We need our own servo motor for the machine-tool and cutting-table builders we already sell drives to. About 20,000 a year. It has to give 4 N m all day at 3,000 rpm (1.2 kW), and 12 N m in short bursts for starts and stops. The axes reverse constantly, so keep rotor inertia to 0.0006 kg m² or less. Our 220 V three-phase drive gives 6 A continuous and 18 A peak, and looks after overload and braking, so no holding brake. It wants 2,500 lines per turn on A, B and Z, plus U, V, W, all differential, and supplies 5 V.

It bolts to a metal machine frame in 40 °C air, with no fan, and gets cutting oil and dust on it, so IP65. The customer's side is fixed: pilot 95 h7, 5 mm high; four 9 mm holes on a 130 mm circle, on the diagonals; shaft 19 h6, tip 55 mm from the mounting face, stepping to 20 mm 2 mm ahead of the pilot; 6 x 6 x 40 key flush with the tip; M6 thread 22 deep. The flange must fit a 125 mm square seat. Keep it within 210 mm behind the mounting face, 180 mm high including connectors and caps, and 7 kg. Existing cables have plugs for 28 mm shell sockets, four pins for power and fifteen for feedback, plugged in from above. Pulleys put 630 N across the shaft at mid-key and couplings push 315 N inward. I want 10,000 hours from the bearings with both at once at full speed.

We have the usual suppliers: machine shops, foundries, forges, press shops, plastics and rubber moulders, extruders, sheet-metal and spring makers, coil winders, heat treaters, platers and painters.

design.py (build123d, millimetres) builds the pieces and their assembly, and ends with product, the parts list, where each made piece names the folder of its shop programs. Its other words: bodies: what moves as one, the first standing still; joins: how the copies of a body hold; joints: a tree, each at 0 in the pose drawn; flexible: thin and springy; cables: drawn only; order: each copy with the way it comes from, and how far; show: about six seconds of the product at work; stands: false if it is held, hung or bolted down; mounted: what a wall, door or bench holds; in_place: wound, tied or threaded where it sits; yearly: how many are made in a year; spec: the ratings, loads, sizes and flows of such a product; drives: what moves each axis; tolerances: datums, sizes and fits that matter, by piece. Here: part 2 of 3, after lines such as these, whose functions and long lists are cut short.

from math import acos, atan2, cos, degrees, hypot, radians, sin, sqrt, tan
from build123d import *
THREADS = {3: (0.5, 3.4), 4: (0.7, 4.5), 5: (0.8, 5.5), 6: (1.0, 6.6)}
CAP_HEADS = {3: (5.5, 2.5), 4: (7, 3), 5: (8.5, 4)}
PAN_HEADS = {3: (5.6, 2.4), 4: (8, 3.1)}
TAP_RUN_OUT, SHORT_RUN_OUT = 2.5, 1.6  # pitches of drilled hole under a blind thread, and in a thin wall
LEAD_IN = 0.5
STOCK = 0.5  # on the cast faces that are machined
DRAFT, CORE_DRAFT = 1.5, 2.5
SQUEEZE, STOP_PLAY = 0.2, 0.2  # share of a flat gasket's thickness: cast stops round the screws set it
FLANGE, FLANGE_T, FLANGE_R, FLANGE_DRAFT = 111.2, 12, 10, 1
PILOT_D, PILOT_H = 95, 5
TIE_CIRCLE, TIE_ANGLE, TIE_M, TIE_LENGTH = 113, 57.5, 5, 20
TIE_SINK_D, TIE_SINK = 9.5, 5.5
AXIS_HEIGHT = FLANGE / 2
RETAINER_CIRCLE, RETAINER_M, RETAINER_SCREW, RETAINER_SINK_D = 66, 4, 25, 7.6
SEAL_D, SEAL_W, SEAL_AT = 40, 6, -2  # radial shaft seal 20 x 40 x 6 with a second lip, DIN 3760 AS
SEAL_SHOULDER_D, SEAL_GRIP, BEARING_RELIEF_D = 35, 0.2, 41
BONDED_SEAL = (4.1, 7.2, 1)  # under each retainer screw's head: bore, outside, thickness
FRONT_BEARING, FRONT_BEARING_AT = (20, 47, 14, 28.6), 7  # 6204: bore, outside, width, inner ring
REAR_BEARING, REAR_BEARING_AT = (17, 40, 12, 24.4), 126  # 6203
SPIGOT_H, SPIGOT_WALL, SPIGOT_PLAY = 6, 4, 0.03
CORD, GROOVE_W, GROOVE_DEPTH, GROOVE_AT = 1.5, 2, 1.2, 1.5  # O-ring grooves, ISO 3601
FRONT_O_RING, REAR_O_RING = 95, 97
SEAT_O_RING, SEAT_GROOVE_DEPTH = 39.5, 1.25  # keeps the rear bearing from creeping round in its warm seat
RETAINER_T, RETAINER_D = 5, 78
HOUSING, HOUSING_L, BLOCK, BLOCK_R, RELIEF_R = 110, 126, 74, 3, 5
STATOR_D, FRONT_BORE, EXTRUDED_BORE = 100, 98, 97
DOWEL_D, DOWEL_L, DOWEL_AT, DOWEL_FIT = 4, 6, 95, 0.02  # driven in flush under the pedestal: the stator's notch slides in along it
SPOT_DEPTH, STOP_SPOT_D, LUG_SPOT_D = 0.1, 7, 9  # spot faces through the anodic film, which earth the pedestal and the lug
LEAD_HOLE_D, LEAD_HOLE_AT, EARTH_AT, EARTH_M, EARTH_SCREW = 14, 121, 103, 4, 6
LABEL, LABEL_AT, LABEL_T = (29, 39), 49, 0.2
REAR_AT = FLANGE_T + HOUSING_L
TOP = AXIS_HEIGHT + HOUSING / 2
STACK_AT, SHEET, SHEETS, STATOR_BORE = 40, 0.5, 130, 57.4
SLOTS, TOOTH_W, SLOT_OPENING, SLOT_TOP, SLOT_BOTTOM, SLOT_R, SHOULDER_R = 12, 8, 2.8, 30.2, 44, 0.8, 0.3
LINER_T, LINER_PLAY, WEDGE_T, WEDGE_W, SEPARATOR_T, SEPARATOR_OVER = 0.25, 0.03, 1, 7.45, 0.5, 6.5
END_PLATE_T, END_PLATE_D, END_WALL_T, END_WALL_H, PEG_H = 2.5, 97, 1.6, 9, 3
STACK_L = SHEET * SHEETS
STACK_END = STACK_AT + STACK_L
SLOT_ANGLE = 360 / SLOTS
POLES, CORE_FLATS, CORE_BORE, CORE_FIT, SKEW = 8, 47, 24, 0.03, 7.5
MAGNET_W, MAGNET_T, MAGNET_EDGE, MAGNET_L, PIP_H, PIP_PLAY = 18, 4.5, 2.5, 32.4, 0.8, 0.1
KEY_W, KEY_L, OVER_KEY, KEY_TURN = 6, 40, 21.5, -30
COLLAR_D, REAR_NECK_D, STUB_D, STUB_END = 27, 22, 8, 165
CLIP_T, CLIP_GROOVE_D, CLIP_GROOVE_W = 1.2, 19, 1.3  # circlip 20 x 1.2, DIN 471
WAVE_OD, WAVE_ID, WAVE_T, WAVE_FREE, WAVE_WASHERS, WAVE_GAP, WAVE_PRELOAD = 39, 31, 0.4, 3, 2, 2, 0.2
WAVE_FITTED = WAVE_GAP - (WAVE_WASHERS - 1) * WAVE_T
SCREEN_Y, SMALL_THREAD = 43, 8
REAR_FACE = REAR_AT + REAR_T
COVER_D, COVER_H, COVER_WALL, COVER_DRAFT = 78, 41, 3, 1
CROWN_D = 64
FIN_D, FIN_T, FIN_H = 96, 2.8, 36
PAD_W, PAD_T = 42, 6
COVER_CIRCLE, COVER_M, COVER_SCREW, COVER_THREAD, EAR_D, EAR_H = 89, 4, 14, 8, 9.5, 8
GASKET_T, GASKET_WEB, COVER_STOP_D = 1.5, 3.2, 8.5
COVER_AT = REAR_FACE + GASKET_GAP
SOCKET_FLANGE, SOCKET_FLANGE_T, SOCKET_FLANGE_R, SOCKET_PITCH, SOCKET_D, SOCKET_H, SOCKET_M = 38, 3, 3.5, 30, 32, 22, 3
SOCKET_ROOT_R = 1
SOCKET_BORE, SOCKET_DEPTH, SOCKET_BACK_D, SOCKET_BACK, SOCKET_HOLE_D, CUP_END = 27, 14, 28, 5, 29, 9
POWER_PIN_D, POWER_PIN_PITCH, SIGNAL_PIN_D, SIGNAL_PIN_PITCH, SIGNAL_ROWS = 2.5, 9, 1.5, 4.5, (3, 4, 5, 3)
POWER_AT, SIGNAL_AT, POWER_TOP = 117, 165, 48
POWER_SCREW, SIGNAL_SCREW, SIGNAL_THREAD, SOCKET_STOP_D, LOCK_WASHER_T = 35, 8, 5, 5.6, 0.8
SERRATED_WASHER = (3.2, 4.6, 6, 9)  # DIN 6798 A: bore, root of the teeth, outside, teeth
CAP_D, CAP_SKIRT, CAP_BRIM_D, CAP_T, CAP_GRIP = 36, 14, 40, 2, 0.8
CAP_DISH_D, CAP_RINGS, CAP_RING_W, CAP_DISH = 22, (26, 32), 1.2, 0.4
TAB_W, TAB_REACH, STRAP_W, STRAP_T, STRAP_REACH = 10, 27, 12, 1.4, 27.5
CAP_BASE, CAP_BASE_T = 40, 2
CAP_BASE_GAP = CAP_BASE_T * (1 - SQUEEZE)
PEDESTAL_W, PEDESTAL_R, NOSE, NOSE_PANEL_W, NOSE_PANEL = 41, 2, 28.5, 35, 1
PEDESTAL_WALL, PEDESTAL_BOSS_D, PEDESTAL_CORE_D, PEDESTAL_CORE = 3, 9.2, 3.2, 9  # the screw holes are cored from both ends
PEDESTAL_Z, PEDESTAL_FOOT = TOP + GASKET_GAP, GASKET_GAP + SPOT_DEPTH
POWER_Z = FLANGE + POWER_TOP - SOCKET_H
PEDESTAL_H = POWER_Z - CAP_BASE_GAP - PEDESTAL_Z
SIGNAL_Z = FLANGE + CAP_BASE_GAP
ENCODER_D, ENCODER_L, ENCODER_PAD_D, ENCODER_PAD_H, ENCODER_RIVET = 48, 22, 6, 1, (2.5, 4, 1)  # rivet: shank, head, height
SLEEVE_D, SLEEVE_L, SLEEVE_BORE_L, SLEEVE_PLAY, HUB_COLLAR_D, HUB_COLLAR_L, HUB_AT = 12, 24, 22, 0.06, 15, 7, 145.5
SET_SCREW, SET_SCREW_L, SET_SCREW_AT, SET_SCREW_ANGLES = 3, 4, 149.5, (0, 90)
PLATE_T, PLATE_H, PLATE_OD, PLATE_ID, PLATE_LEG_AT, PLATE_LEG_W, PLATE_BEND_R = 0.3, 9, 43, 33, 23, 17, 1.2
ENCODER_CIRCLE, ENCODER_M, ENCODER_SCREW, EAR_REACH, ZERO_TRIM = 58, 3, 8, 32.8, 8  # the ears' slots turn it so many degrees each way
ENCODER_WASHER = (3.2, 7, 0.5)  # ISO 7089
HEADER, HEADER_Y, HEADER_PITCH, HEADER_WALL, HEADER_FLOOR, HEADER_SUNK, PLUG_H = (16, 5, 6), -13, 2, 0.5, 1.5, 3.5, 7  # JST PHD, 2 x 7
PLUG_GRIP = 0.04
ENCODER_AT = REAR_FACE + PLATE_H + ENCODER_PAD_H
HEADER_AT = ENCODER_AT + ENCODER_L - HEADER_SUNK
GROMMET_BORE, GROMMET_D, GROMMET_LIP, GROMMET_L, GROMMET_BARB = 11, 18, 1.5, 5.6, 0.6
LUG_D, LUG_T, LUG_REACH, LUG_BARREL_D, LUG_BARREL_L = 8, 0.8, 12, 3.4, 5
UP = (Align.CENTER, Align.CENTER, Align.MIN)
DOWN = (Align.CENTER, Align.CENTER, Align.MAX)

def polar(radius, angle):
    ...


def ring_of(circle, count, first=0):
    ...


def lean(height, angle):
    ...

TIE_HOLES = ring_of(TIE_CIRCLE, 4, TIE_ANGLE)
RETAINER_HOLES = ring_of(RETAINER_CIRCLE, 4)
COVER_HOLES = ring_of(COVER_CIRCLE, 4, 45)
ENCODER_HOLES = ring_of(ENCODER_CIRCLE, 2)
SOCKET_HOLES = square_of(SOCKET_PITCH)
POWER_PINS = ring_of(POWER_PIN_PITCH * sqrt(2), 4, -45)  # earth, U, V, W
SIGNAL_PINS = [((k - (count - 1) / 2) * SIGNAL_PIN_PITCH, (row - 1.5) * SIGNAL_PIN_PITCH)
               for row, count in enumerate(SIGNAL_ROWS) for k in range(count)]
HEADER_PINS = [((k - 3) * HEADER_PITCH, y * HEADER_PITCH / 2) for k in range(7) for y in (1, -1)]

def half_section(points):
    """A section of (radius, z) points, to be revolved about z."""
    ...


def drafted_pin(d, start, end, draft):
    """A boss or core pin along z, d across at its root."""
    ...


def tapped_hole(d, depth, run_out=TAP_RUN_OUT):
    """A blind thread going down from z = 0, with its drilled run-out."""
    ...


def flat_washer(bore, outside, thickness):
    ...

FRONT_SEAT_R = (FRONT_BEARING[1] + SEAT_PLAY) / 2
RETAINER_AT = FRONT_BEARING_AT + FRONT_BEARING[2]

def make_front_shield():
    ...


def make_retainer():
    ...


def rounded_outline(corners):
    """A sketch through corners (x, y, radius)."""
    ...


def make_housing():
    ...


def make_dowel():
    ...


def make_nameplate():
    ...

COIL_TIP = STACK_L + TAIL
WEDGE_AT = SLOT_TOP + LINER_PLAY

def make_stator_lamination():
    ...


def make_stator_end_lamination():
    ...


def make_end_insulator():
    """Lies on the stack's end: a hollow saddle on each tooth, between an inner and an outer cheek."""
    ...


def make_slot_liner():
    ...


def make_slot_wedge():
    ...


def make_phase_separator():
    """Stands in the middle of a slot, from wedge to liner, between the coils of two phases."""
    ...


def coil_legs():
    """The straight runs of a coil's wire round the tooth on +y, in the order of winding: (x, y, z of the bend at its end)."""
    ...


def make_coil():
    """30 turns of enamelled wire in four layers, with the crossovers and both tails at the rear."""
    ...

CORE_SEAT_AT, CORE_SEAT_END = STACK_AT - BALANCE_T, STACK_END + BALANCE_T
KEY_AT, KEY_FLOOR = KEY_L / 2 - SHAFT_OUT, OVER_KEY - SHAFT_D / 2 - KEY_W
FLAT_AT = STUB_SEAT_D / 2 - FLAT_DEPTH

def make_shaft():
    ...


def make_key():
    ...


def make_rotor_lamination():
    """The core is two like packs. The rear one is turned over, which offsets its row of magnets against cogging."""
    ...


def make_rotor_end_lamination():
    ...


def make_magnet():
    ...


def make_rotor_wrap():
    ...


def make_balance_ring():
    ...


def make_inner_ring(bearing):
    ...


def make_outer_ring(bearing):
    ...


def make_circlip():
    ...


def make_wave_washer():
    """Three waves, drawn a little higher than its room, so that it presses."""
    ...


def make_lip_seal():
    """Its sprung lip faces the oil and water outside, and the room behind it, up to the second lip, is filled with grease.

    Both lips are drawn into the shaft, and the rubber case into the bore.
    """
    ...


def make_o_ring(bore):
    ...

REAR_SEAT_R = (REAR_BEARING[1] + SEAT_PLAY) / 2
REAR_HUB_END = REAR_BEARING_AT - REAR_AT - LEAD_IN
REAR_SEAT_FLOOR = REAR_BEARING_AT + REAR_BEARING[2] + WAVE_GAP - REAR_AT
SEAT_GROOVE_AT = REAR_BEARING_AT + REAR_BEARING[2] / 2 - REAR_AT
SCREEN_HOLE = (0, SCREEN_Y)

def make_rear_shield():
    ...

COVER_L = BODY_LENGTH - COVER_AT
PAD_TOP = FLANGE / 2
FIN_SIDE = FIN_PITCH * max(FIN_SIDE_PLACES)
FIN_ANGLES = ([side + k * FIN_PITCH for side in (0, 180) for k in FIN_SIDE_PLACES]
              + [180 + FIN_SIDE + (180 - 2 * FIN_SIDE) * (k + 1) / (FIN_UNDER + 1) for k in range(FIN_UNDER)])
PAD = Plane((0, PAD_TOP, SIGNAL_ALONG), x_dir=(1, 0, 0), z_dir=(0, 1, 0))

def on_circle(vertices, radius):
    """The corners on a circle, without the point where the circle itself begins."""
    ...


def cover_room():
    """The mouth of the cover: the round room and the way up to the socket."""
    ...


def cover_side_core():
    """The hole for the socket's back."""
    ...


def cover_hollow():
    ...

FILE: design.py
def cover_casting():
    base, rim, tip = Plane.XY.offset(-STOCK), COVER_D / 2 - lean(COVER_H, COVER_DRAFT), FIN_D / 2 - lean(FIN_H, COVER_DRAFT)
    with BuildPart() as casting:
        with BuildSketch(base) as finned:
            Circle(COVER_D / 2)
            with Locations(*[Location(polar(COVER_D / 2, a), a) for a in FIN_ANGLES]):
                SlotOverall(FIN_D - COVER_D, FIN_T)
            fillet(on_circle(finned.vertices(), COVER_D / 2), 0.8)
        extrude(amount=COVER_H + STOCK, taper=COVER_DRAFT)
        with BuildSketch(base):  # webs fill the wedges between the pad and the fins beside it
            with Locations(*[Location(polar(COVER_D / 2, a), a) for a in (FIN_SIDE + 4, 176 - FIN_SIDE)]):
                Rectangle(8, 2 * FIN_T + 1)
        extrude(amount=FIN_H, taper=COVER_DRAFT)
        revolve(half_section([(tip + 1, FIN_H - 1), (tip - 2, FIN_H + 2), (rim - 1, COVER_H), (rim - 1, COVER_L), (tip + 1, COVER_L)]), Axis.Z, mode=Mode.SUBTRACT)
        with BuildSketch(base):
            RectangleRounded(PAD_W, PAD_TOP + STOCK / 2 + lean(COVER_H, COVER_DRAFT), 2, align=(Align.CENTER, Align.MIN))
        extrude(amount=COVER_H + STOCK, taper=COVER_DRAFT)
        # Crown and screw ears
        add(drafted_pin(CROWN_D, COVER_H, COVER_L, 5))
        fillet(casting.edges().group_by(Axis.Z)[-1], 1.5)
        fillet([e for e in casting.edges().filter_by(GeomType.CIRCLE) if abs(e.radius - CROWN_D / 2) < 0.01], 0.8)
        with BuildSketch(base):
            with PolarLocations(COVER_CIRCLE / 2 - EAR_D / 2, 4, 45):
                SlotCenterToCenter(EAR_D, EAR_D)
        extrude(amount=EAR_H + STOCK, taper=2)
        split(bisect_by=PAD, keep=Keep.BOTTOM)
        with Locations(*[PAD * Pos(*xy) for xy in SOCKET_HOLES]):  # stops for the socket's flange
            add(drafted_pin(SOCKET_STOP_D, 0, CAP_BASE_GAP, CORE_DRAFT))
        add(cover_hollow(), mode=Mode.SUBTRACT)
        add(cover_side_core(), mode=Mode.SUBTRACT)
    return casting.part


def make_encoder_cover():
    with BuildPart() as cover:
        add(cover_casting())
        split(bisect_by=Plane.XY, keep=Keep.TOP)
        with Locations(*[PAD * Pos(*xy, CAP_BASE_GAP) for xy in SOCKET_HOLES]):
            add(tapped_hole(SOCKET_M, SIGNAL_THREAD, SHORT_RUN_OUT), mode=Mode.SUBTRACT)
    return cover.part


def make_cover_gasket():
    with BuildPart() as gasket:
        with BuildSketch():
            add(cover_room())
            offset(amount=GASKET_WEB)
            add(cover_room(), mode=Mode.SUBTRACT)
        extrude(amount=GASKET_T)
    return gasket.part


# ---------------------------------------------------------------- pedestal, sockets and caps

CAP_TOP = SOCKET_H + CAP_T
CAP_BORE = SOCKET_D - CAP_GRIP
STOP_HOLE_D = SOCKET_STOP_D + STOP_PLAY


def nosed_block(width, back, nose, top_front, height, radius):
    """A block, drafted at its sides and back, whose front is an arc that leans back from the foot."""
    half = width / 2
    with BuildPart() as block:
        with BuildSketch(Plane.YZ):
            with BuildLine():
                Polyline((-top_front, height), (back - lean(height, DRAFT), height), (back, 0), (-nose, 0))
                TangentArc((-nose, 0), (-top_front, height), tangent=(tan(radians(DRAFT)), 1))
            make_face()
        extrude(amount=width, both=True)
        with BuildSketch(Plane.XZ):
            with BuildLine():
                Polyline((-half, 0), (half, 0), (half - lean(height, DRAFT), height), (lean(height, DRAFT) - half, height), close=True)
            make_face()
        extrude(amount=2 * nose, both=True, mode=Mode.INTERSECT)
        fillet([e for e in block.edges() if e.bounding_box().size.Z > height / 2], radius)
    return block.part


def pedestal_hollow():
    half, wall = PEDESTAL_W / 2, PEDESTAL_WALL
    with BuildPart() as hollow:
        add(nosed_block(PEDESTAL_W - 2 * wall, half - wall, NOSE - wall + 0.5, half - wall + 1, PEDESTAL_H - wall, PEDESTAL_R))
        fillet(hollow.edges().group_by(Axis.Z)[-1], 0.8)
    return hollow.part


def pedestal_casting():
    half, wall = PEDESTAL_W / 2, PEDESTAL_WALL
    with BuildPart() as casting:
        add(nosed_block(PEDESTAL_W, half, NOSE, half - 0.5 - NOSE_PANEL, PEDESTAL_H, PEDESTAL_R))
        add(nosed_block(NOSE_PANEL_W, wall, NOSE + NOSE_PANEL, half - 0.5, PEDESTAL_H, NOSE_PANEL - 0.2))
        # Room for the leads, with a boss in each corner and a stop at each end of it
        add(pedestal_hollow(), mode=Mode.SUBTRACT)
        with Locations(*SOCKET_HOLES):
            add(drafted_pin(PEDESTAL_BOSS_D, PEDESTAL_H - wall, 0, DRAFT))
            add(drafted_pin(SOCKET_STOP_D, 0, -PEDESTAL_FOOT, CORE_DRAFT))
            add(drafted_pin(SOCKET_STOP_D, PEDESTAL_H, PEDESTAL_H + CAP_BASE_GAP, CORE_DRAFT))
            add(drafted_pin(PEDESTAL_CORE_D, -PEDESTAL_FOOT, PEDESTAL_CORE - PEDESTAL_FOOT, DRAFT), mode=Mode.SUBTRACT)
            add(drafted_pin(PEDESTAL_CORE_D, PEDESTAL_H + CAP_BASE_GAP, PEDESTAL_H + CAP_BASE_GAP - PEDESTAL_CORE, DRAFT), mode=Mode.SUBTRACT)
        add(drafted_pin(SOCKET_HOLE_D + 0.5, PEDESTAL_H - wall, PEDESTAL_H, 2 * CORE_DRAFT), mode=Mode.SUBTRACT)
    return casting.part


def make_pedestal():
    with BuildPart() as pedestal:
        add(pedestal_casting())
        with Locations(*SOCKET_HOLES):
            Hole(THREADS[SOCKET_M][1] / 2)
    return pedestal.part


def make_pedestal_gasket():
    half, between_screws = PEDESTAL_W / 2, SOCKET_PITCH - PEDESTAL_BOSS_D - 2 * STOP_PLAY
    with BuildPart() as gasket:
        with BuildSketch():
            with Locations((0, (half - NOSE) / 2)):
                RectangleRounded(PEDESTAL_W, half + NOSE, PEDESTAL_R)
                RectangleRounded(between_screws, half + NOSE - 2 * GASKET_WEB, 2, mode=Mode.SUBTRACT)
            RectangleRounded(PEDESTAL_W - 2 * GASKET_WEB, between_screws, 2, mode=Mode.SUBTRACT)
            with Locations(*SOCKET_HOLES):
                Circle(STOP_HOLE_D / 2, mode=Mode.SUBTRACT)
        extrude(amount=GASKET_T)
    return gasket.part


def make_socket(pins, pin_d):
    """The key in the barrel lets the plug in one way only."""
    with BuildPart() as socket:  # the metal shell and the insulating insert that holds the pins are one solid
        with BuildSketch():
            RectangleRounded(SOCKET_FLANGE, SOCKET_FLANGE, SOCKET_FLANGE_R)
            with Locations(*SOCKET_HOLES):
                Circle(THREADS[SOCKET_M][1] / 2, mode=Mode.SUBTRACT)
        extrude(amount=SOCKET_FLANGE_T)
        chamfer(socket.faces().sort_by(Axis.Z)[-1].outer_wire().edges(), 0.4)
        Cylinder(SOCKET_D / 2, SOCKET_H, align=UP)
        chamfer(socket.edges().group_by(Axis.Z)[-1], 1)
        fillet([e for e in socket.edges().filter_by(GeomType.CIRCLE) if abs(e.radius - SOCKET_D / 2) < 0.01 and e.center().Z < SOCKET_H / 2], SOCKET_ROOT_R)
        Cylinder(SOCKET_BACK_D / 2, SOCKET_BACK, align=DOWN)
        with BuildSketch(Plane.XY.offset(SOCKET_H)):
            Circle(SOCKET_BORE / 2)
            with Locations((0, SOCKET_BORE / 2)):
                Rectangle(3, 3, mode=Mode.SUBTRACT)
        extrude(amount=-SOCKET_DEPTH, mode=Mode.SUBTRACT)
        with Locations(*pins):
            Hole(pin_d / 2)
    return socket.part


def make_pin(d):
    """A contact with its solder cup below the insert."""
    with BuildPart() as pin:
        revolve(half_section([(0, SOCKET_H - 3), (d / 4, SOCKET_H - 3), (d / 2, SOCKET_H - 4), (d / 2, -SOCKET_BACK),
                              (d / 2 + 0.4, -SOCKET_BACK), (d / 2 + 0.4, -CUP_END), (0, -CUP_END)]), Axis.Z)
    return pin.part


def make_dust_cap():
    edge, foot, head = CAP_BASE / 2, 0.2 - CAP_BASE_GAP, CAP_TOP - 0.4
    with BuildPart() as cap:
        with BuildSketch(Plane.XY.offset(SOCKET_H)) as brim:
            Circle(CAP_BRIM_D / 2)
            with Locations((TAB_REACH / 2, 0)):
                RectangleRounded(TAB_REACH, TAB_W, TAB_W / 2 - 1)
            fillet(on_circle(brim.vertices(), CAP_BRIM_D / 2), 3)
        extrude(amount=CAP_T)
        fillet(cap.edges().group_by(Axis.Z)[-1], 0.6)
        with Locations((0, 0, SOCKET_H)):
            Cylinder(CAP_D / 2, CAP_SKIRT, align=DOWN)
        with BuildSketch(Plane.XY.offset(-CAP_BASE_GAP)):
            RectangleRounded(CAP_BASE, CAP_BASE, SOCKET_FLANGE_R)
            with Locations(*SOCKET_HOLES):
                Circle(STOP_HOLE_D / 2, mode=Mode.SUBTRACT)
        extrude(amount=CAP_BASE_T)
        with BuildSketch(Plane.XZ):
            with BuildLine():
                Polyline((-edge - 0.3, head - STRAP_T), (3 - edge, head - STRAP_T), (3 - edge, head), (-edge - 0.6, head))
                ThreePointArc((-edge - 0.6, head), (-STRAP_REACH, (foot + head) / 2), (-edge - 0.9, foot))
                Polyline((-edge - 0.9, foot), (1 - edge, foot), (1 - edge, foot + STRAP_T), (-edge - 0.6, foot + STRAP_T))
                ThreePointArc((-edge - 0.6, foot + STRAP_T), (STRAP_T - STRAP_REACH, (foot + head) / 2), (-edge - 0.3, head - STRAP_T))
            make_face()
        extrude(amount=STRAP_W / 2, both=True)
        with Locations((0, 0, SOCKET_H)):
            Cylinder(CAP_BORE / 2, 2 * SOCKET_H, align=DOWN, mode=Mode.SUBTRACT)
        with BuildSketch(Plane.XY.offset(CAP_TOP)):
            for ring in reversed(CAP_RINGS):
                Circle((ring + CAP_RING_W) / 2)
                Circle((ring - CAP_RING_W) / 2, mode=Mode.SUBTRACT)
            Circle(CAP_DISH_D / 2)
        extrude(amount=-CAP_DISH, mode=Mode.SUBTRACT)
    return cap.part


def make_grommet():
    bore, neck = GROMMET_BORE / 2, LEAD_HOLE_D / 2 + 0.1
    with BuildPart() as grommet:
        revolve(half_section([(bore, GROMMET_LIP), (GROMMET_D / 2, GROMMET_LIP), (GROMMET_D / 2, 0), (neck, 0), (neck, -GROMMET_L),
                              (neck + GROMMET_BARB, -GROMMET_L), (neck - GROMMET_BARB, -GROMMET_L - 1), (bore, -GROMMET_L - 1)]), Axis.Z)
    return grommet.part


def make_earth_lug():
    with BuildPart() as lug:
        with BuildSketch():
            Circle(LUG_D / 2)
            Rectangle(LUG_REACH, LUG_BARREL_D - 0.6, align=(Align.MIN, Align.CENTER))
            Circle(EARTH_M / 2 + 0.15, mode=Mode.SUBTRACT)
        extrude(amount=LUG_T)
        with BuildSketch(Plane.YZ.offset(LUG_REACH)):
            with Locations((0, LUG_BARREL_D / 2 + 0.05)):
                Circle(LUG_BARREL_D / 2)
        extrude(amount=-LUG_BARREL_L)
    return lug.part


# ---------------------------------------------------------------- encoder

PLATE_RIVETS = ring_of((PLATE_OD + PLATE_ID) / 2, 2, 90)
SLEEVE_IN_BODY = HUB_AT + SLEEVE_L - ENCODER_AT


def make_encoder_body():
    """Frame and cap, with the two pads that the spring plate is riveted to."""
    shank, head, height = ENCODER_RIVET
    with BuildPart() as body:  # bearings, code disc, lamp, reader and line drivers lie inside it
        Cylinder(ENCODER_D / 2, ENCODER_L, align=UP)
        chamfer(body.edges().filter_by(GeomType.CIRCLE), 1)
        Cylinder((SLEEVE_D + SLEEVE_PLAY) / 2, SLEEVE_IN_BODY + LEAD_IN, align=UP, mode=Mode.SUBTRACT)
        with Locations((0, HEADER_Y, ENCODER_L)):
            Box(*HEADER[:2], HEADER_SUNK, align=DOWN, mode=Mode.SUBTRACT)
        with Locations(*PLATE_RIVETS):
            Cylinder(ENCODER_PAD_D / 2, ENCODER_PAD_H, align=DOWN)
            Cylinder(shank / 2, ENCODER_PAD_H + PLATE_T, align=DOWN)
        with Locations(*[(x, y, -ENCODER_PAD_H - PLATE_T) for x, y in PLATE_RIVETS]):
            Cylinder(head / 2, height, align=DOWN)
    return body.part


def make_encoder_shaft():
    """The hollow shaft, 8 H7, which carries the code disc; the index comes when the first set screw points at an ear."""
    with BuildPart() as shaft:
        Cylinder(HUB_COLLAR_D / 2, HUB_COLLAR_L, align=UP)
        Cylinder(SLEEVE_D / 2, SLEEVE_L, align=UP)
        Cylinder(STUB_D / 2, SLEEVE_BORE_L, align=UP, mode=Mode.SUBTRACT)
        chamfer(shaft.edges().filter_by(GeomType.CIRCLE).group_by(Axis.Z)[0], LEAD_IN)
        with BuildSketch(*[Plane((0, 0, SET_SCREW_AT - HUB_AT), z_dir=(*polar(1, angle), 0)) for angle in SET_SCREW_ANGLES]):
            Circle(SET_SCREW / 2)
        extrude(amount=HUB_COLLAR_D, mode=Mode.SUBTRACT)
    return shaft.part


def make_spring_plate():
    """A ring on two cranked legs: stiff about the axis, and soft along and across it, so that it follows the shaft's growth and run-out."""
    leg, inner, outer, ring = PLATE_LEG_AT, PLATE_BEND_R, PLATE_BEND_R + PLATE_T, PLATE_H - PLATE_T
    crank = rounded_outline([(0, ring, 0), (leg - PLATE_T, ring, inner), (leg - PLATE_T, 0, outer), (EAR_REACH + 1, 0, 0),
                             (EAR_REACH + 1, PLATE_T, 0), (leg, PLATE_T, inner), (leg, PLATE_H, outer), (0, PLATE_H, 0)])
    with BuildPart() as plate:
        extrude(Plane.XZ * crank, PLATE_LEG_W / 2, both=True)
        mirror(about=Plane.YZ)
        with BuildSketch(Plane.XY.offset(ring)):
            Circle(PLATE_OD / 2)
        extrude(amount=PLATE_T)
        Cylinder(EAR_REACH, PLATE_H, align=UP, mode=Mode.INTERSECT)
        with BuildSketch():
            Circle(PLATE_ID / 2)
            with Locations(*PLATE_RIVETS):
                Circle(ENCODER_RIVET[0] / 2)
            for side in (0, 180):
                SlotArc(Edge.make_circle(ENCODER_CIRCLE / 2, start_angle=side - ZERO_TRIM, end_angle=side + ZERO_TRIM), THREADS[ENCODER_M][1])
        extrude(amount=PLATE_H, mode=Mode.SUBTRACT)
    return plate.part


def make_header():
    with BuildPart() as header:
        Box(*HEADER, align=UP)
        with BuildSketch(Plane.XY.offset(HEADER[2])):
            Rectangle(HEADER[0] - 2 * HEADER_WALL, HEADER[1] - 2 * HEADER_WALL)
            with Locations((0, HEADER[1] / 2)):
                Rectangle(3, 2)
        extrude(amount=HEADER_FLOOR - HEADER[2], mode=Mode.SUBTRACT)
    return header.part


def make_plug():
    with BuildPart() as plug:
        with BuildSketch():
            Rectangle(HEADER[0] - 2 * HEADER_WALL + PLUG_GRIP, HEADER[1] - 2 * HEADER_WALL + PLUG_GRIP)
            with Locations((0, HEADER[1] / 2 - HEADER_WALL)):
                Rectangle(2.9, HEADER_WALL)
        extrude(amount=PLUG_H)
    return plug.part


# ---------------------------------------------------------------- screws


def shank(d, length):
    with BuildPart() as threaded:
        Cylinder(d / 2, length, align=DOWN)
        chamfer(threaded.edges().group_by(Axis.Z)[0], 0.12 * d)
    return threaded.part


def make_cap_screw(d, length):
    head, key = CAP_HEADS[d]
    with BuildPart() as screw:
        Cylinder(head / 2, d, align=UP)
        chamfer(screw.edges().group_by(Axis.Z)[-1], 0.08 * d)
        with BuildSketch(Plane.XY.offset(d)):
            RegularPolygon(key / 2, 6, major_radius=False)
        extrude(amount=-0.55 * d, mode=Mode.SUBTRACT)
        add(shank(d, length))
    return screw.part


def make_pan_screw(d, length):
    head, height = PAN_HEADS[d]
    with BuildPart() as screw:
        Cylinder(head / 2, height, align=UP)
        fillet(screw.edges().group_by(Axis.Z)[-1], height / 2)
        with BuildSketch(Plane.XY.offset(height)):
            Rectangle(d, d / 5)
            Rectangle(d / 5, d)
        extrude(amount=-height / 2, mode=Mode.SUBTRACT)
        add(shank(d, length))
    return screw.part


def make_set_screw():
    with BuildPart() as screw:
        add(shank(SET_SCREW, SET_SCREW_L))
        with BuildSketch():
            RegularPolygon(SET_SCREW / 4, 6, major_radius=False)
        extrude(amount=-1.2, mode=Mode.SUBTRACT)
    return screw.part


def make_encoder_washer():
    return flat_washer(*ENCODER_WASHER)


def make_bonded_seal():
    return flat_washer(*BONDED_SEAL)  # the steel ring and its nitrile lip, pressed flat, are one solid


def make_serrated_washer():
    """Its twisted teeth bite through the socket's paint, which earths the shell."""
    bore, root, outside, teeth = SERRATED_WASHER
    with BuildPart() as washer:  # the teeth are drawn flat, at their pressed height
        with BuildSketch():
            Circle(outside / 2)
            Circle(bore / 2, mode=Mode.SUBTRACT)
            with PolarLocations(root / 2, teeth):
                Rectangle(outside, 0.4, align=(Align.MIN, Align.CENTER), mode=Mode.SUBTRACT)
        extrude(amount=LOCK_WASHER_T)
    return washer.part


def make_lock_washer(d):
    """A spring washer, DIN 127, pressed flat."""
    with BuildPart() as washer:
        with BuildSketch():
            Circle(0.7 * d + 1)
            Circle(d / 2 + 0.05, mode=Mode.SUBTRACT)
            Rectangle(2 * d, 0.3, align=(Align.MIN, Align.CENTER), mode=Mode.SUBTRACT)
        extrude(amount=LOCK_WASHER_T)
    return washer.part


# ---------------------------------------------------------------- places

MOTOR = Plane((0, 0, AXIS_HEIGHT), x_dir=(-1, 0, 0), z_dir=(0, 1, 0)).location
FORWARD = Rot(0, 180, 0)  # turns a piece's +z toward the shaft's tip


def fixed(station, xy=(0, 0), turn=0):
    return MOTOR * Rot(0, 0, turn) * Pos(*xy, station)


def turning(station, xy=(0, 0), turn=0):
    return fixed(station, xy, KEY_TURN + turn)


POWER = Pos(0, POWER_AT, POWER_Z)
SIGNAL = Pos(0, SIGNAL_AT, SIGNAL_Z)
POWER_LUG = Pos(0, EARTH_AT, TOP - SPOT_DEPTH) * Rot(0, 0, 40)
SCREEN_LUG = fixed(REAR_FACE, SCREEN_HOLE)
PLUG_AT = HEADER_AT + HEADER_FLOOR
SLOT_TURNS = [SLOT_ANGLE * (k + 0.5) for k in range(SLOTS)]
MAGNET_ROWS = ((STACK_AT, SKEW / 2), (STACK_END - MAGNET_L, -SKEW / 2))
HALF_STACK = SHEETS // 2
ROTOR_PACKS = (turning(STACK_AT), turning(STACK_END) * Rot(180, 0, 0))  # each at its first sheet

if __name__ == "__main__":
    stator_lamination, rotor_lamination, insulator = make_stator_lamination(), make_rotor_lamination(), make_end_insulator()
    liner, wedge, coil, magnet, balance_ring = make_slot_liner(), make_slot_wedge(), make_coil(), make_magnet(), make_balance_ring()
    dust_cap, earth_lug, wave_washer = make_dust_cap(), make_earth_lug(), make_wave_washer()
    power_pin, signal_pin = make_pin(POWER_PIN_D), make_pin(SIGNAL_PIN_D)
    tie_screw, retainer_screw = make_cap_screw(TIE_M, TIE_LENGTH), make_cap_screw(RETAINER_M, RETAINER_SCREW)
    cover_screw, earth_screw = make_cap_screw(COVER_M, COVER_SCREW), make_pan_screw(EARTH_M, EARTH_SCREW)
    power_screw, signal_screw = make_cap_screw(SOCKET_M, POWER_SCREW), make_cap_screw(SOCKET_M, SIGNAL_SCREW)
    encoder_screw, rotor_end_lamination = make_pan_screw(ENCODER_M, ENCODER_SCREW), make_rotor_end_lamination()
    set_screw, socket_washer, earth_washer = make_set_screw(), make_serrated_washer(), make_lock_washer(EARTH_M)
    separator, bonded_seal, encoder_washer = make_phase_separator(), make_bonded_seal(), make_encoder_washer()
    on_washer = SOCKET_FLANGE_T + LOCK_WASHER_T

    assembly = Compound(children=[
        fixed(0) * make_front_shield(),  # Front shield-1
        fixed(FLANGE_T) * make_housing(),  # Housing-1
        fixed(REAR_AT) * make_rear_shield(),  # Rear shield-1
        fixed(REAR_FACE) * make_cover_gasket(),  # Cover gasket-1
        fixed(COVER_AT) * make_encoder_cover(),  # Encoder cover-1
        Pos(0, LABEL_AT, TOP) * make_nameplate(),  # Nameplate-1
        *[fixed(TIE_SINK, xy) * FORWARD * tie_screw for xy in TIE_HOLES],  # Tie screw
        *[fixed(REAR_FACE, xy) * tie_screw for xy in TIE_HOLES],  # Tie screw
        *[fixed(COVER_AT + EAR_H, xy) * cover_screw for xy in COVER_HOLES],  # Cover screw
        fixed(FLANGE_T + GROOVE_AT + GROOVE_W / 2) * make_o_ring(FRONT_O_RING),  # Front O-ring-1
        fixed(REAR_AT - GROOVE_AT - GROOVE_W / 2) * make_o_ring(REAR_O_RING),  # Rear O-ring-1
        fixed(REAR_AT + SEAT_GROOVE_AT) * make_o_ring(SEAT_O_RING),  # Bearing seat O-ring-1
        fixed(SEAL_AT) * make_lip_seal(),  # Lip seal-1
        fixed(RETAINER_AT) * make_retainer(),  # Bearing retainer-1
        *[fixed(0, xy) * bonded_seal for xy in RETAINER_HOLES],  # Bonded seal
        *[fixed(0, xy) * FORWARD * retainer_screw for xy in RETAINER_HOLES],  # Retainer screw
        fixed(FRONT_BEARING_AT) * make_outer_ring(FRONT_BEARING),  # Front bearing outer ring-1
        fixed(REAR_BEARING_AT) * make_outer_ring(REAR_BEARING),  # Rear bearing outer ring-1
        *[fixed(REAR_BEARING_AT + REAR_BEARING[2] - WAVE_PRELOAD / 2 + k * WAVE_T) * wave_washer for k in range(WAVE_WASHERS)],  # Wave washer

        fixed(STACK_AT) * make_stator_end_lamination(),  # Stator end lamination-1
        *[fixed(STACK_AT + k * SHEET) * stator_lamination for k in range(1, SHEETS)],  # Stator lamination
        fixed(STACK_AT) * FORWARD * insulator,  # End insulator-1
        fixed(STACK_END) * insulator,  # End insulator-2
        *[fixed(STACK_AT - END_PLATE_T, turn=a) * liner for a in SLOT_TURNS],  # Slot liner
        *[fixed(STACK_AT + STACK_L / 2, (0, WEDGE_AT), a) * Rot(-90, 0, 0) * wedge for a in SLOT_TURNS],  # Slot wedge
        *[fixed(STACK_AT + STACK_L / 2, (-SEPARATOR_T / 2, WEDGE_AT + WEDGE_T), a) * Rot(0, 90, 0) * separator for a in SLOT_TURNS],  # Phase separator
        *[fixed(STACK_AT, turn=k * SLOT_ANGLE) * coil for k in range(SLOTS)],  # Stator coil
        Pos(0, DOWEL_AT, TOP - DOWEL_L) * make_dowel(),  # Stator dowel-1

        turning(0) * make_shaft(),  # Shaft-1
        turning(KEY_AT, (KEY_FLOOR, 0)) * Rot(0, 90, 0) * make_key(),  # Key-1
        *[pack * rotor_end_lamination for pack in ROTOR_PACKS],  # Rotor end lamination
        *[pack * Pos(0, 0, k * SHEET) * rotor_lamination for pack in ROTOR_PACKS for k in range(1, HALF_STACK)],  # Rotor lamination
        *[turning(at, (CORE_FLATS / 2, 0), skew + 360 * k / POLES) * magnet for at, skew in MAGNET_ROWS for k in range(POLES)],  # Rotor magnet
        turning(STACK_AT) * make_rotor_wrap(),  # Rotor wrap-1
        *[turning(at) * balance_ring for at in (CORE_SEAT_AT, STACK_END)],  # Balance ring
        turning(FRONT_BEARING_AT) * make_inner_ring(FRONT_BEARING),  # Front bearing inner ring-1
        turning(REAR_BEARING_AT) * make_inner_ring(REAR_BEARING),  # Rear bearing inner ring-1
        turning(FRONT_BEARING_AT - CLIP_T) * make_circlip(),  # Circlip-1

        turning(HUB_AT) * make_encoder_shaft(),  # Encoder shaft-1
        *[turning(SET_SCREW_AT, (FLAT_AT + SET_SCREW_L, 0), a) * Rot(0, 90, 0) * set_screw for a in SET_SCREW_ANGLES],  # Hub set screw
        fixed(ENCODER_AT) * make_encoder_body(),  # Encoder body-1
        fixed(REAR_FACE) * make_spring_plate(),  # Encoder spring plate-1
        *[fixed(REAR_FACE + PLATE_T, xy) * encoder_washer for xy in ENCODER_HOLES],  # Encoder washer
        *[fixed(REAR_FACE + PLATE_T + ENCODER_WASHER[2], xy) * encoder_screw for xy in ENCODER_HOLES],  # Encoder screw
        fixed(HEADER_AT, (0, HEADER_Y)) * make_header(),  # Encoder header-1
        fixed(PLUG_AT, (0, HEADER_Y)) * make_plug(),  # Encoder plug-1

        Pos(0, POWER_AT, TOP) * make_pedestal_gasket(),  # Pedestal gasket-1
        Pos(0, POWER_AT, PEDESTAL_Z) * make_pedestal(),  # Pedestal-1
        Pos(0, LEAD_HOLE_AT, TOP) * make_grommet(),  # Grommet-1
        *[at * earth_lug for at in (POWER_LUG, SCREEN_LUG)],  # Earth lug
        *[at * Pos(0, 0, LUG_T) * earth_washer for at in (POWER_LUG, SCREEN_LUG)],  # Earth lock washer
        *[at * Pos(0, 0, LUG_T + LOCK_WASHER_T) * earth_screw for at in (POWER_LUG, SCREEN_LUG)],  # Earth screw
        POWER * make_socket(POWER_PINS, POWER_PIN_D),  # Power socket-1
        *[POWER * Pos(*xy) * power_pin for xy in POWER_PINS],  # Power socket pin
        SIGNAL * make_socket(SIGNAL_PINS, SIGNAL_PIN_D),  # Encoder socket-1
        *[SIGNAL * Pos(*xy) * signal_pin for xy in SIGNAL_PINS],  # Encoder socket pin
        *[at * dust_cap for at in (POWER, SIGNAL)],  # Dust cap
        *[at * Pos(*xy, SOCKET_FLANGE_T) * socket_washer for at in (POWER, SIGNAL) for xy in SOCKET_HOLES],  # Socket lock washer
        *[POWER * Pos(*xy, on_washer) * power_screw for xy in SOCKET_HOLES],  # Pedestal screw
        *[SIGNAL * Pos(*xy, on_washer) * signal_screw for xy in SOCKET_HOLES],  # Socket screw
    ])

# ---------------------------------------------------------------- wiring

# Ends are soldered and sleeved, and links and leads are laced to the coil ends before varnishing; sleeves and lacing aren't drawn
LEAD_D, LINK_D, SIGNAL_D = 1.9, 1.5, 0.9  # 1 mm2 with PTFE, coil wire in a sleeve, AWG 28
LEAD_RING, LINK_LANES, STAR_LANE, LANE_FOOT = 45.5, (39, 37, 35), 33, 31.5
PHASE_COILS = ((3, 6, 9, 0), (8, 11, 2, 5), (10, 1, 4, 7))  # U, V, W: four teeth in series, from the lead to the star point
PHASE_COLOURS = ("red", "yellow", "blue")
LEAD_PLACES = ((3, 1), (-2, 3), (-2, 0.5))  # in the grommet
LOOP, LOOP_FLOOR = ((10, 100), (14, 160), (17, 215), (12, 280)), TOP + 3.5  # radius and angle from the lead's cup
FOLD_ENDS, FOLD_Y, FOLD_PITCH = (184, 150), 26.5, 8  # stations behind the encoder and before it; height over the axis
SIGNAL_COLOURS = ("red", "black", "blue", "green", "yellow", "blue", "green", "yellow", "brown", "grey", "white", "brown", "grey", "white")
HEADER_TO_SOCKET = (2, 3, 4, 7, 5, 8, 6, 9, 10, 13, 11, 14, 12, 15)  # +5 V, 0 V, then the pairs A, B, Z, U, V, W


def point(place, x=0, y=0, z=0):
    return (place * Pos(x, y, z)).position


def on_axis(x, y, station):
    return point(MOTOR, x, y, station)


def wire(d, colour, corners):
    """A wire along straight runs between the corners, bent at 3.2 diameters or more."""
    through = [(corners[0], (corners[1] - corners[0]).normalized())]
    for before, at, after in zip(corners, corners[1:], corners[2:]):
        come, go = (at - before).normalized(), (after - at).normalized()
        reach = max(3.2 * d * tan(radians(come.get_angle(go)) / 2), 0.3 * min((at - before).length, (after - at).length))
        through += [(at - come * reach, come), (at + go * reach, go)]
    through.append((corners[-1], (corners[-1] - corners[-2]).normalized()))
    return {"d": d, "finish": f"{colour} plastic",
            "through": [["frame", [round(v, 2) for v in at], [round(v, 3) for v in way]] for at, way in through]}

def coil_tail(tooth, end):
    """Radius and angle of a coil's first (0) or last (-1) tail."""
    x, y, _ = coil_legs()[end]
    return hypot(x, y), degrees(atan2(y, x)) + tooth * SLOT_ANGLE


def round_the_stator(radius, start, end, station):
    steps = max(round(abs(end - start) / 15), 1)
    return [on_axis(*polar(radius, start + (end - start) * k / steps), station) for k in range(steps + 1)]


def link(first, second, lane):
    """From one coil's tail to another's, on its own lane behind the coil ends; an outer lane stands further off, so that the inner ones pass under it."""
    (r0, a0), (r1, a1), tip = first, second, STACK_AT + COIL_TIP
    a1 = a0 + (a1 - a0) % 360
    lead = min(14, (a1 - a0) / 3)
    return wire(LINK_D, "white", [on_axis(*polar(r0, a0), tip), *round_the_stator(lane, a0 + lead, a1 - lead, tip + lane - LANE_FOOT), on_axis(*polar(r1, a1), tip)])


def service_loop(pin):
    """From a cup of the power socket once round the pedestal: the slack that lets the socket be lifted and soldered."""
    cup = point(POWER, *POWER_PINS[pin], -CUP_END)
    top, first = cup.Z - 3.3 * LEAD_D, degrees(atan2(cup.Y - POWER_AT, cup.X))
    turn = [Vector(0, POWER_AT, top + (LOOP_FLOOR - top) * (k + 1) / (len(LOOP) + 1)) + Vector(*polar(radius, first - angle)) for k, (radius, angle) in enumerate(LOOP)]
    return [cup, Vector(cup.X, cup.Y, top), *turn]


def phase_lead(phase):
    (x, y), (radius, angle) = LEAD_PLACES[phase], coil_tail(PHASE_COILS[phase][0], 0)
    angle, side, station = (angle + 90) % 360 - 90, 1 if x > 0 else -1, LEAD_HOLE_AT + y
    run = round_the_stator(LEAD_RING, 90 + 22 * side, angle - 16 * side, station)
    return wire(LEAD_D, PHASE_COLOURS[phase], [*service_loop(phase + 1), Vector(x, station, LOOP_FLOOR), Vector(x, station, AXIS_HEIGHT + LEAD_RING - 1.5),
                                               *run, on_axis(*polar(radius, angle), STACK_AT + COIL_TIP)])


def earth_lead():
    barrel = LUG_BARREL_D / 2
    return wire(LEAD_D, "green", [*service_loop(0)[:-1], point(POWER_LUG, LUG_REACH + 7.5, 0, barrel), point(POWER_LUG, LUG_REACH, 0, barrel)])


def signal_wire(k):
    """From the plug over the encoder and back to its cup in the socket: the slack lets the cover come off far enough to pull the plug."""
    # Where wires cross below the socket they lie over one another; they are drawn straight
    (x, y), cup = HEADER_PINS[k], point(SIGNAL, *SIGNAL_PINS[HEADER_TO_SOCKET[k] - 1], -CUP_END)
    row = 0.6 * y
    (out, back), low, high = [end - row for end in FOLD_ENDS], FOLD_Y - row, FOLD_Y + FOLD_PITCH + row
    folds = [(HEADER_Y + y, PLUG_AT + PLUG_H), (HEADER_Y + y, out), (low, out), (low, back), (high, back)]
    return wire(SIGNAL_D, SIGNAL_COLOURS[k], [*[on_axis(x, *at) for at in folds], Vector(cup.X, cup.Y, AXIS_HEIGHT + high), cup])


def screen_wire():
    """From the lug down beside the encoder and back, with as much slack as the signal wires."""
    cup, barrel, side = point(SIGNAL, *SIGNAL_PINS[0], -CUP_END), LUG_BARREL_D / 2, LUG_REACH + 3.5
    bight, near, far = [(side, ENCODER_D / 2 + 5), (ENCODER_D / 2 + 6, 8)], ENCODER_AT, ENCODER_AT + FOLD_PITCH
    return wire(SIGNAL_D, "green", [point(SCREEN_LUG, LUG_REACH, 0, barrel), point(SCREEN_LUG, side, 0, barrel), on_axis(side, SCREEN_Y, near),
                                    *[on_axis(*at, near) for at in bight], *[on_axis(*at, far) for at in reversed(bight)],
                                    cup - Vector(0, 0, 8), cup])


# ---------------------------------------------------------------- product


def copies(name, count, first=1):
    return [f"{name}-{k}" for k in range(first, first + count)]


def made(folder, material, finish, **more):
    return {"folder": folder, "material": material, "finish": finish, **more}


def tapped(d, places, start, end):
    """Threads along z."""
    return [{"male": False, "d": d, "pitch": THREADS[d][0], "from": [x, y, start], "to": [x, y, end]} for x, y in places]


def put(names, way, travel):
    return {"put": [names] if isinstance(names, str) else names, "from": [round(v, 4) for v in way], "travel": travel}


def stacked(name, sheets, way):
    """A pack, as it builds up in the die, a sheet at each stroke."""
    return {"group": name, "steps": [{"put": sheets[:1]}, *[put(sheet, way, 5) for sheet in sheets[1:]]]}


def outward(place, way=(1, 0, 0)):
    return point(place, *way) - point(place)


FRONT, REAR, ABOVE = (0, -1, 0), (0, 1, 0), (0, 0, 1)
BLACK = "#26242a paint"
STATOR_STACK = ["Stator end lamination-1", *copies("Stator lamination", SHEETS - 1)]
FRONT_PACK, REAR_PACK = [[f"Rotor end lamination-{k + 1}", *copies("Rotor lamination", HALF_STACK - 1, 1 + k * (HALF_STACK - 1))] for k in range(2)]
ROTOR_STACK = FRONT_PACK + REAR_PACK
MAGNETS, COILS = copies("Rotor magnet", 2 * POLES), copies("Stator coil", SLOTS)
LINERS, WEDGES, SEPARATORS = copies("Slot liner", SLOTS), copies("Slot wedge", SLOTS), copies("Phase separator", SLOTS)
POWER_SOCKET = "flange socket YD28, 4 pins, 25 A 500 V"
SIGNAL_SOCKET = "flange socket YD28, 15 pins, 5 A 250 V"
FRONT_BEARING_TYPE, REAR_BEARING_TYPE = "ball bearing 6204-2RS C3", "ball bearing 6203-2RS C3"  # C3 leaves play when the inner ring is tight and warm
ENCODER = "optical encoder 48 mm, hollow shaft 8 H7, with spring plate, 2500 lines, A B Z and U V W for 8 poles, RS-422, 5 V 0.2 A"

product = {
    "name": "AC servo motor, 110 mm frame, 4 N m, 3000 rpm, with encoder",
    "yearly": 20000,
    "pieces": {
        # Painted black all over, then turned bright on its faces and fits alone: the recess and the flange's sides stay black
        "Front shield": made("front_shield", "aluminium A380", "aluminium", inside=BLACK),
        "Housing": made("housing", "aluminium 6063-T6", "#26242a anodised"),
        "Rear shield": made("rear_shield", "aluminium A380", BLACK),
        "Encoder cover": made("encoder_cover", "aluminium A380", BLACK),
        "Pedestal": made("pedestal", "aluminium A380", BLACK),
        "Bearing retainer": made("bearing_retainer", "structural steel S355", "zinc steel", threads=tapped(RETAINER_M, RETAINER_HOLES, 0, RETAINER_T)),
        "Stator lamination": made("stator_lamination", "electrical steel M400-50A", "steel"),
        "Stator end lamination": made("stator_end_lamination", "electrical steel M400-50A", "steel"),
        "End insulator": made("end_insulator", "PBT-GF30 V0", "#e4d9b8 plastic"),
        "Slot liner": made("slot_liner", "PET", "white plastic"),
        "Slot wedge": made("slot_wedge", "PET", "#d8c690 plastic"),
        "Phase separator": made("phase_separator", "PET", "white plastic"),
        "Stator coil": made("stator_coil", "copper", "copper", flexible=True),  # enamelled; a needle winder lays it on its tooth
        "Shaft": made("shaft", "steel C45", "steel"),
        "Rotor lamination": made("rotor_lamination", "electrical steel M400-50A", "steel"),
        "Rotor end lamination": made("rotor_end_lamination", "electrical steel M400-50A", "steel"),
        "Balance ring": made("balance_ring", "aluminium 6061-T6", "aluminium"),
        "Cover gasket": made("cover_gasket", "rubber NBR", "black rubber"),
        "Pedestal gasket": made("pedestal_gasket", "rubber NBR", "black rubber"),
        "Dust cap": made("dust_cap", "rubber NBR", "#2c2a30 plastic"),
        "Nameplate": made("nameplate", "PET", "#d4d2d8 plastic"),
        "Rotor magnet": {"bought": "NdFeB N42SH rotor magnet, crowned, 18 x 4.5 x 32.4, nickel plated", "material": "NdFeB", "finish": "nickel", "grams": 16.8},
        "Rotor wrap": {"bought": "glass fibre banding tape in epoxy, 0.2 thick", "material": "glass fibre", "finish": "#d9d2a4 plastic", "flexible": True, "grams": 4},  # rigid once cured
        "Front bearing outer ring": {"bought": FRONT_BEARING_TYPE, "material": "bearing steel 100Cr6", "finish": "steel"},
        "Front bearing inner ring": {"bought": FRONT_BEARING_TYPE, "material": "bearing steel 100Cr6", "finish": "steel"},
        "Rear bearing outer ring": {"bought": REAR_BEARING_TYPE, "material": "bearing steel 100Cr6", "finish": "steel"},
        "Rear bearing inner ring": {"bought": REAR_BEARING_TYPE, "material": "bearing steel 100Cr6", "finish": "steel"},
        "Circlip": {"bought": "circlip DIN 471 20 x 1.2", "material": "spring steel", "finish": "blackened steel", "flexible": True, "grams": 1.3},
        "Wave washer": {"bought": f"wave spring washer {WAVE_ID} x {WAVE_OD} x {WAVE_T}, three waves, free height {WAVE_FREE}, 73 N at {WAVE_FITTED:g}",
                        "material": "spring steel", "finish": "steel", "flexible": True, "grams": 1.4},
        "Lip seal": {"bought": "radial shaft seal DIN 3760 AS 20 x 40 x 6, greased between its lips", "material": "rubber NBR", "finish": "black rubber", "grams": 7},
        "Front O-ring": {"bought": f"ORING {FRONT_O_RING}x{CORD}"},
        "Rear O-ring": {"bought": f"ORING {REAR_O_RING}x{CORD}"},
        "Bearing seat O-ring": {"bought": f"ORING {SEAT_O_RING}x{CORD}"},
        "Bonded seal": {"bought": "bonded seal washer M4, 4.1 x 7.2 x 1, steel with nitrile lip", "material": "steel", "finish": "blackened steel", "grams": 0.2},
        "Stator dowel": {"bought": f"ISO2338 {DOWEL_D}x{DOWEL_L}"},
        "Key": {"bought": "parallel key DIN 6885 A 6 x 6 x 40", "material": "steel C45", "finish": "steel", "grams": 11},
        "Encoder body": {"bought": ENCODER, "material": "aluminium", "finish": "black plastic", "grams": 70},
        "Encoder shaft": {"bought": ENCODER, "material": "brass", "finish": "brass", "grams": 16,
                          "threads": [{"male": False, "d": SET_SCREW, "pitch": THREADS[SET_SCREW][0], "from": [*polar(HUB_COLLAR_D / 2, a), SET_SCREW_AT - HUB_AT],
                                       "to": [*polar(STUB_D / 2, a), SET_SCREW_AT - HUB_AT]} for a in SET_SCREW_ANGLES]},
        "Encoder spring plate": {"bought": ENCODER, "material": "stainless spring steel 301", "finish": "steel", "flexible": True, "grams": 3},
        # The contacts in header and plug aren't drawn
        "Encoder header": {"bought": ENCODER, "material": "PA6", "finish": "white plastic", "grams": 0.6},
        "Encoder plug": {"bought": "keyed plug JST PHDR-14VS, 14 pins", "material": "PA6", "finish": "white plastic", "grams": 0.6},
        "Power socket": {"bought": POWER_SOCKET, "material": "aluminium", "finish": BLACK, "grams": 38},
        "Power socket pin": {"bought": POWER_SOCKET, "material": "brass", "finish": "brass", "grams": 1.3},
        "Encoder socket": {"bought": SIGNAL_SOCKET, "material": "aluminium", "finish": BLACK, "grams": 38},
        "Encoder socket pin": {"bought": SIGNAL_SOCKET, "material": "brass", "finish": "brass", "grams": 0.5},
        "Grommet": {"bought": "lead grommet 11 x 14", "material": "rubber NBR", "finish": "black rubber", "grams": 0.7},
        "Earth lug": {"bought": "ring terminal M4, 1.5 mm2", "material": "copper", "finish": "tin", "grams": 0.7},
        "Earth lock washer": {"bought": "spring washer DIN 127 M4", "material": "spring steel", "finish": "zinc steel", "grams": 0.2},
        "Socket lock washer": {"bought": "serrated lock washer DIN 6798 A M3", "material": "spring steel", "finish": "zinc steel", "grams": 0.1},
        # Tie, retainer, cover, encoder and set screws go in with thread lock. N m: tie 5, cover 2, retainer 1.5, pedestal and socket 0.8, encoder 0.6.
        "Earth screw": {"bought": f"ISO7045 M{EARTH_M}x{EARTH_SCREW}"},
        "Tie screw": {"bought": f"ISO4762 M{TIE_M}x{TIE_LENGTH}", "finish": "blackened steel"},
        "Retainer screw": {"bought": f"ISO4762 M{RETAINER_M}x{RETAINER_SCREW}", "finish": "blackened steel"},
        "Cover screw": {"bought": f"ISO4762 M{COVER_M}x{COVER_SCREW}", "finish": "blackened steel"},
        "Pedestal screw": {"bought": f"ISO4762 M{SOCKET_M}x{POWER_SCREW}", "finish": "blackened steel"},
        "Socket screw": {"bought": f"ISO4762 M{SOCKET_M}x{SIGNAL_SCREW}", "finish": "blackened steel"},
        "Encoder screw": {"bought": f"ISO7045 M{ENCODER_M}x{ENCODER_SCREW}"},
        "Encoder washer": {"bought": f"ISO7089 M{ENCODER_M}"},
        "Hub set screw": {"bought": f"ISO4026 M{SET_SCREW}x{SET_SCREW_L}"},
    },
    "bodies": {
        "frame": ["Housing-1"],
        "rotor": ["Shaft-1", "Key-1", *ROTOR_STACK, *MAGNETS, "Rotor wrap-1", *copies("Balance ring", 2), "Front bearing inner ring-1",
                  "Rear bearing inner ring-1", "Circlip-1", "Encoder shaft-1", *copies("Hub set screw", 2)],
    },
    "joins": [
        # The dies interlock the sheets into packs. The housing is shrunk on hot.
        *[[sheet, before, "crimp"] for pack in (STATOR_STACK, FRONT_PACK, REAR_PACK) for before, sheet in zip(pack, pack[1:])],
        *[[sheet, "Housing-1", "press"] for sheet in STATOR_STACK],
        ["Stator dowel-1", "Housing-1", "press"],
        # The varnish that impregnates the stator bonds insulators, liners, wedges, separators and coils wherever they touch
        ["End insulator-1", STATOR_STACK[0], "glue"], ["End insulator-2", STATOR_STACK[-1], "glue"],
        *[[liner, other, "glue"] for liner, wedge, coil in zip(LINERS, WEDGES, COILS) for other in ("End insulator-1", wedge, coil)],
        *[[separator, wedge, "glue"] for separator, wedge in zip(SEPARATORS, WEDGES)],
        *[[sheet, "Shaft-1", "press"] for sheet in ROTOR_STACK],
        *[[magnet, ROTOR_STACK[HALF_STACK // 2 + HALF_STACK * (k // POLES)], "glue"] for k, magnet in enumerate(MAGNETS)],
        *[["Rotor wrap-1", magnet, "glue"] for magnet in MAGNETS],  # cured in its epoxy
        *[[piece, "Shaft-1", "press"] for piece in ("Balance ring-1", "Balance ring-2", "Front bearing inner ring-1", "Rear bearing inner ring-1", "Key-1")],
        ["Circlip-1", "Shaft-1", "snap"],
        ["Lip seal-1", "Front shield-1", "press"],
        ["Grommet-1", "Housing-1", "press"],  # its barb catches behind the wall
        ["Encoder plug-1", "Encoder header-1", "press"],  # its contacts and a friction lock hold it, and a hand pulls it
        # The sockets come with their contacts fixed in the insert; the barbs that hold them aren't drawn
        *[[pin, f"{socket}-1", "press"] for socket, pins in (("Power socket", POWER_PINS), ("Encoder socket", SIGNAL_PINS)) for pin in copies(f"{socket} pin", len(pins))],
        ["Nameplate-1", "Housing-1", "glue"],
    ],
    "joints": [{"name": "shaft", "type": "hinge", "on": "frame", "moves": "rotor", "at": [0, 0, AXIS_HEIGHT], "axis": [0, -1, 0]}],
    # Direct drive: 54 V a 1,000 rpm, 1.06 ohm and 3.35 mH between lines, 0.0005 kg m2. With hot magnets, 5 A give 4.1 N m and 15 A give 12.1.
    "drives": [{"joint": "shaft", "by": ["Stator coil-1", "Rotor magnet-1"], "rated": 4, "peak": 12, "speed": 18000, "brake": False}],
    # Supply rails, both from the servo drive in its cabinet, which also holds the fuses, the stop circuit and the overload cut-out:
    # - U, V, W: three-phase PWM, 220 V, 5 A rated and 15 A peak. Power socket pins 2, 3, 4 (25 A), leads of 1 mm2, four coils a phase in star.
    # - Earth: power socket pin 1 to a lug on the housing. The pedestal's four bare stops are screwed down on bare spot faces there, and
    #   serrated washers bond each socket's shell to its screws, whose threads are bare. Encoder socket pin 1 (screen) to a lug on the rear shield.
    # - +5 V, 0.2 A: encoder socket pins 2 and 3 to the encoder, which answers on the pairs A, B, Z, U, V, W (pins 4 to 15, RS-422).
    "cables": [
        *[phase_lead(phase) for phase in range(3)],
        earth_lead(),
        *[link(coil_tail(a, -1), coil_tail(b, 0), lane) for teeth, lane in zip(PHASE_COILS, LINK_LANES) for a, b in zip(teeth, teeth[1:])],
        *[link(coil_tail(PHASE_COILS[a][-1], -1), coil_tail(PHASE_COILS[b][-1], -1), STAR_LANE) for a, b in ((1, 2), (2, 0))],
        *[signal_wire(k) for k in range(len(HEADER_PINS))],
        screen_wire(),
    ],
    "order": [
        stacked("stator pack", STATOR_STACK, REAR), stacked("front pack", FRONT_PACK, REAR), stacked("rear pack", REAR_PACK, FRONT),
        {"group": "stator", "steps": [
            {"put": ["@stator pack"]},
            put("End insulator-1", FRONT, 10),
            put("End insulator-2", REAR, 10),
            put(LINERS, REAR, 85),
            *[{"put": [coil], "in_place": "wound"} for coil in COILS],
            put(SEPARATORS, REAR, 90),
            put(WEDGES, REAR, 85),
        ]},
        {"group": "end shield", "steps": [{"put": ["Front shield-1"]}, put("Front O-ring-1", REAR, 15)]},
        {"group": "rotor", "steps": [
            {"put": ["Shaft-1"]},
            put("Balance ring-1", REAR, 135),
            put("@front pack", REAR, 130),
            put("@rear pack", REAR, 100),
            put("Balance ring-2", REAR, 65),
            *[put(magnet, outward(turning(0, turn=MAGNET_ROWS[k // POLES][1] + 360 * k / POLES)), 10) for k, magnet in enumerate(MAGNETS)],
            {"put": ["Rotor wrap-1"], "in_place": "wound"},
            put("Bearing retainer-1", FRONT, 85),
            put(["Front bearing inner ring-1", "Front bearing outer ring-1"], FRONT, 85),
            put("Circlip-1", FRONT, 70),
            put(["Rear bearing inner ring-1", "Rear bearing outer ring-1"], REAR, 45),
            put("@end shield", FRONT, 85),
            put(copies("Bonded seal", 4), FRONT, 10),
            put(copies("Retainer screw", 4), FRONT, 35),
        ]},
        {"group": "back shield", "steps": [{"put": ["Rear shield-1"]}, put("Rear O-ring-1", FRONT, 15), put("Wave washer-2", FRONT, 20),
                                           put("Wave washer-1", FRONT, 20), put("Bearing seat O-ring-1", FRONT, 15)]},
        {"put": ["Housing-1"]},
        put("Stator dowel-1", ABOVE, 15),
        put("@stator", REAR, 115),
        put("Grommet-1", ABOVE, 15),
        put("@rotor", FRONT, 160),
        put(copies("Tie screw", 4), FRONT, 30),
        put("@back shield", REAR, 45),
        put(copies("Tie screw", 4, 5), REAR, 30),
        put("Lip seal-1", FRONT, 65),
        put("Earth lug-1", ABOVE, 10), put("Earth lock washer-1", ABOVE, 10), put("Earth screw-1", ABOVE, 15),
        put("Pedestal gasket-1", ABOVE, 10),
        put("Pedestal-1", ABOVE, 15),
        # A cap hangs aside on its strap while its socket is soldered and screwed down, and is pushed on last
        put("Dust cap-1", ABOVE, 10),
        put(["Power socket-1", *copies("Power socket pin", len(POWER_PINS))], ABOVE, 40),
        put(copies("Socket lock washer", 4), ABOVE, 25),
        put(copies("Pedestal screw", 4), ABOVE, 60),
        # The encoder slides on until its ears lie on the shield, and is clamped to the stub there, so no length of the motor strains its plate
        put(["Encoder body-1", "Encoder shaft-1", "Encoder spring plate-1", "Encoder header-1"], REAR, 30),
        *[put(f"Hub set screw-{k + 1}", outward(turning(0, turn=a)), 10) for k, a in enumerate(SET_SCREW_ANGLES)],
        # Zeroing: direct current from U to V and W holds the rotor, the encoder is turned in its slots to the edge of its U signal, and these are tightened
        put(copies("Encoder washer", 2), REAR, 40),
        put(copies("Encoder screw", 2), REAR, 45),
        # The encoder socket is soldered to its lead and tested on the bench; plug and lug pass through the cover's hole ahead of it
        {"group": "cover", "steps": [
            {"put": ["Encoder cover-1"]},
            put("Dust cap-2", ABOVE, 10),
            put(["Encoder socket-1", *copies("Encoder socket pin", len(SIGNAL_PINS))], ABOVE, 40),
            put(copies("Socket lock washer", 4, 5), ABOVE, 25),
            put(copies("Socket screw", 4), ABOVE, 35),
        ]},
        put("Cover gasket-1", REAR, 40),
        put("Earth lug-2", REAR, 35), put("Earth lock washer-2", REAR, 35), put("Earth screw-2", REAR, 40),
        put("Encoder plug-1", REAR, 15),
        put("@cover", REAR, 50),
        put(copies("Cover screw", 4), REAR, 55),
        put("Key-1", outward(turning(0)), 10),
        put("Nameplate-1", ABOVE, 10),
    ],
    "show": [{"move": {"shaft": 90}, "seconds": 0.6}, {"move": {"shaft": 180}, "seconds": 0.6}, {"move": {"shaft": 270}, "seconds": 0.6},
             {"move": {"shaft": 360}, "seconds": 0.6}, {"move": {"shaft": 1440}, "seconds": 2}, {"move": {"shaft": 0}, "seconds": 2}],
    # The faces with a "place" set the wave washers' room. The shaft end runs true to the pilot as IEC 60072-1 asks.
    "tolerances": {
        "Front shield": {"general": "ISO 2768-mK", "datums": [[FLANGE / 2 - 4, 0, 0], [PILOT_D / 2, 0, -PILOT_H / 2]],
                         "features": [{"at": [PILOT_D / 2, 0, -PILOT_H / 2], "size": "h7", "ra": 1.6},
                                      {"at": [(FRONT_BORE - SPIGOT_PLAY) / 2, 0, FLANGE_T + GROOVE_AT / 2], "size": "js6", "position": 0.03, "ra": 1.6},
                                      {"at": [FRONT_SEAT_R, 0, FRONT_BEARING_AT + 7], "size": "JS6", "position": 0.03, "ra": 0.8},
                                      {"at": [SEAL_D / 2, 0, SEAL_AT + SEAL_W / 2], "size": "H8", "position": 0.05, "ra": 1.6},
                                      {"at": [FLANGE / 2 - 1, 0, FLANGE_T], "place": 0.04},
                                      {"at": [BEARING_RELIEF_D / 2 + 1, 0, FRONT_BEARING_AT], "place": 0.04}]},
        "Rear shield": {"general": "ISO 2768-mK", "datums": [[HOUSING / 2 - 2, 0, 0], [(STATOR_D - SPIGOT_PLAY) / 2, 0, -GROOVE_AT / 2]],
                        "features": [{"at": [(STATOR_D - SPIGOT_PLAY) / 2, 0, -GROOVE_AT / 2], "size": "js6", "ra": 1.6},
                                     {"at": [REAR_SEAT_R, 0, REAR_HUB_END + 3], "size": "JS6", "position": 0.03, "ra": 0.8},
                                     {"at": [(WAVE_OD + WAVE_ID) / 4, 0, REAR_SEAT_FLOOR], "place": 0.04}]},
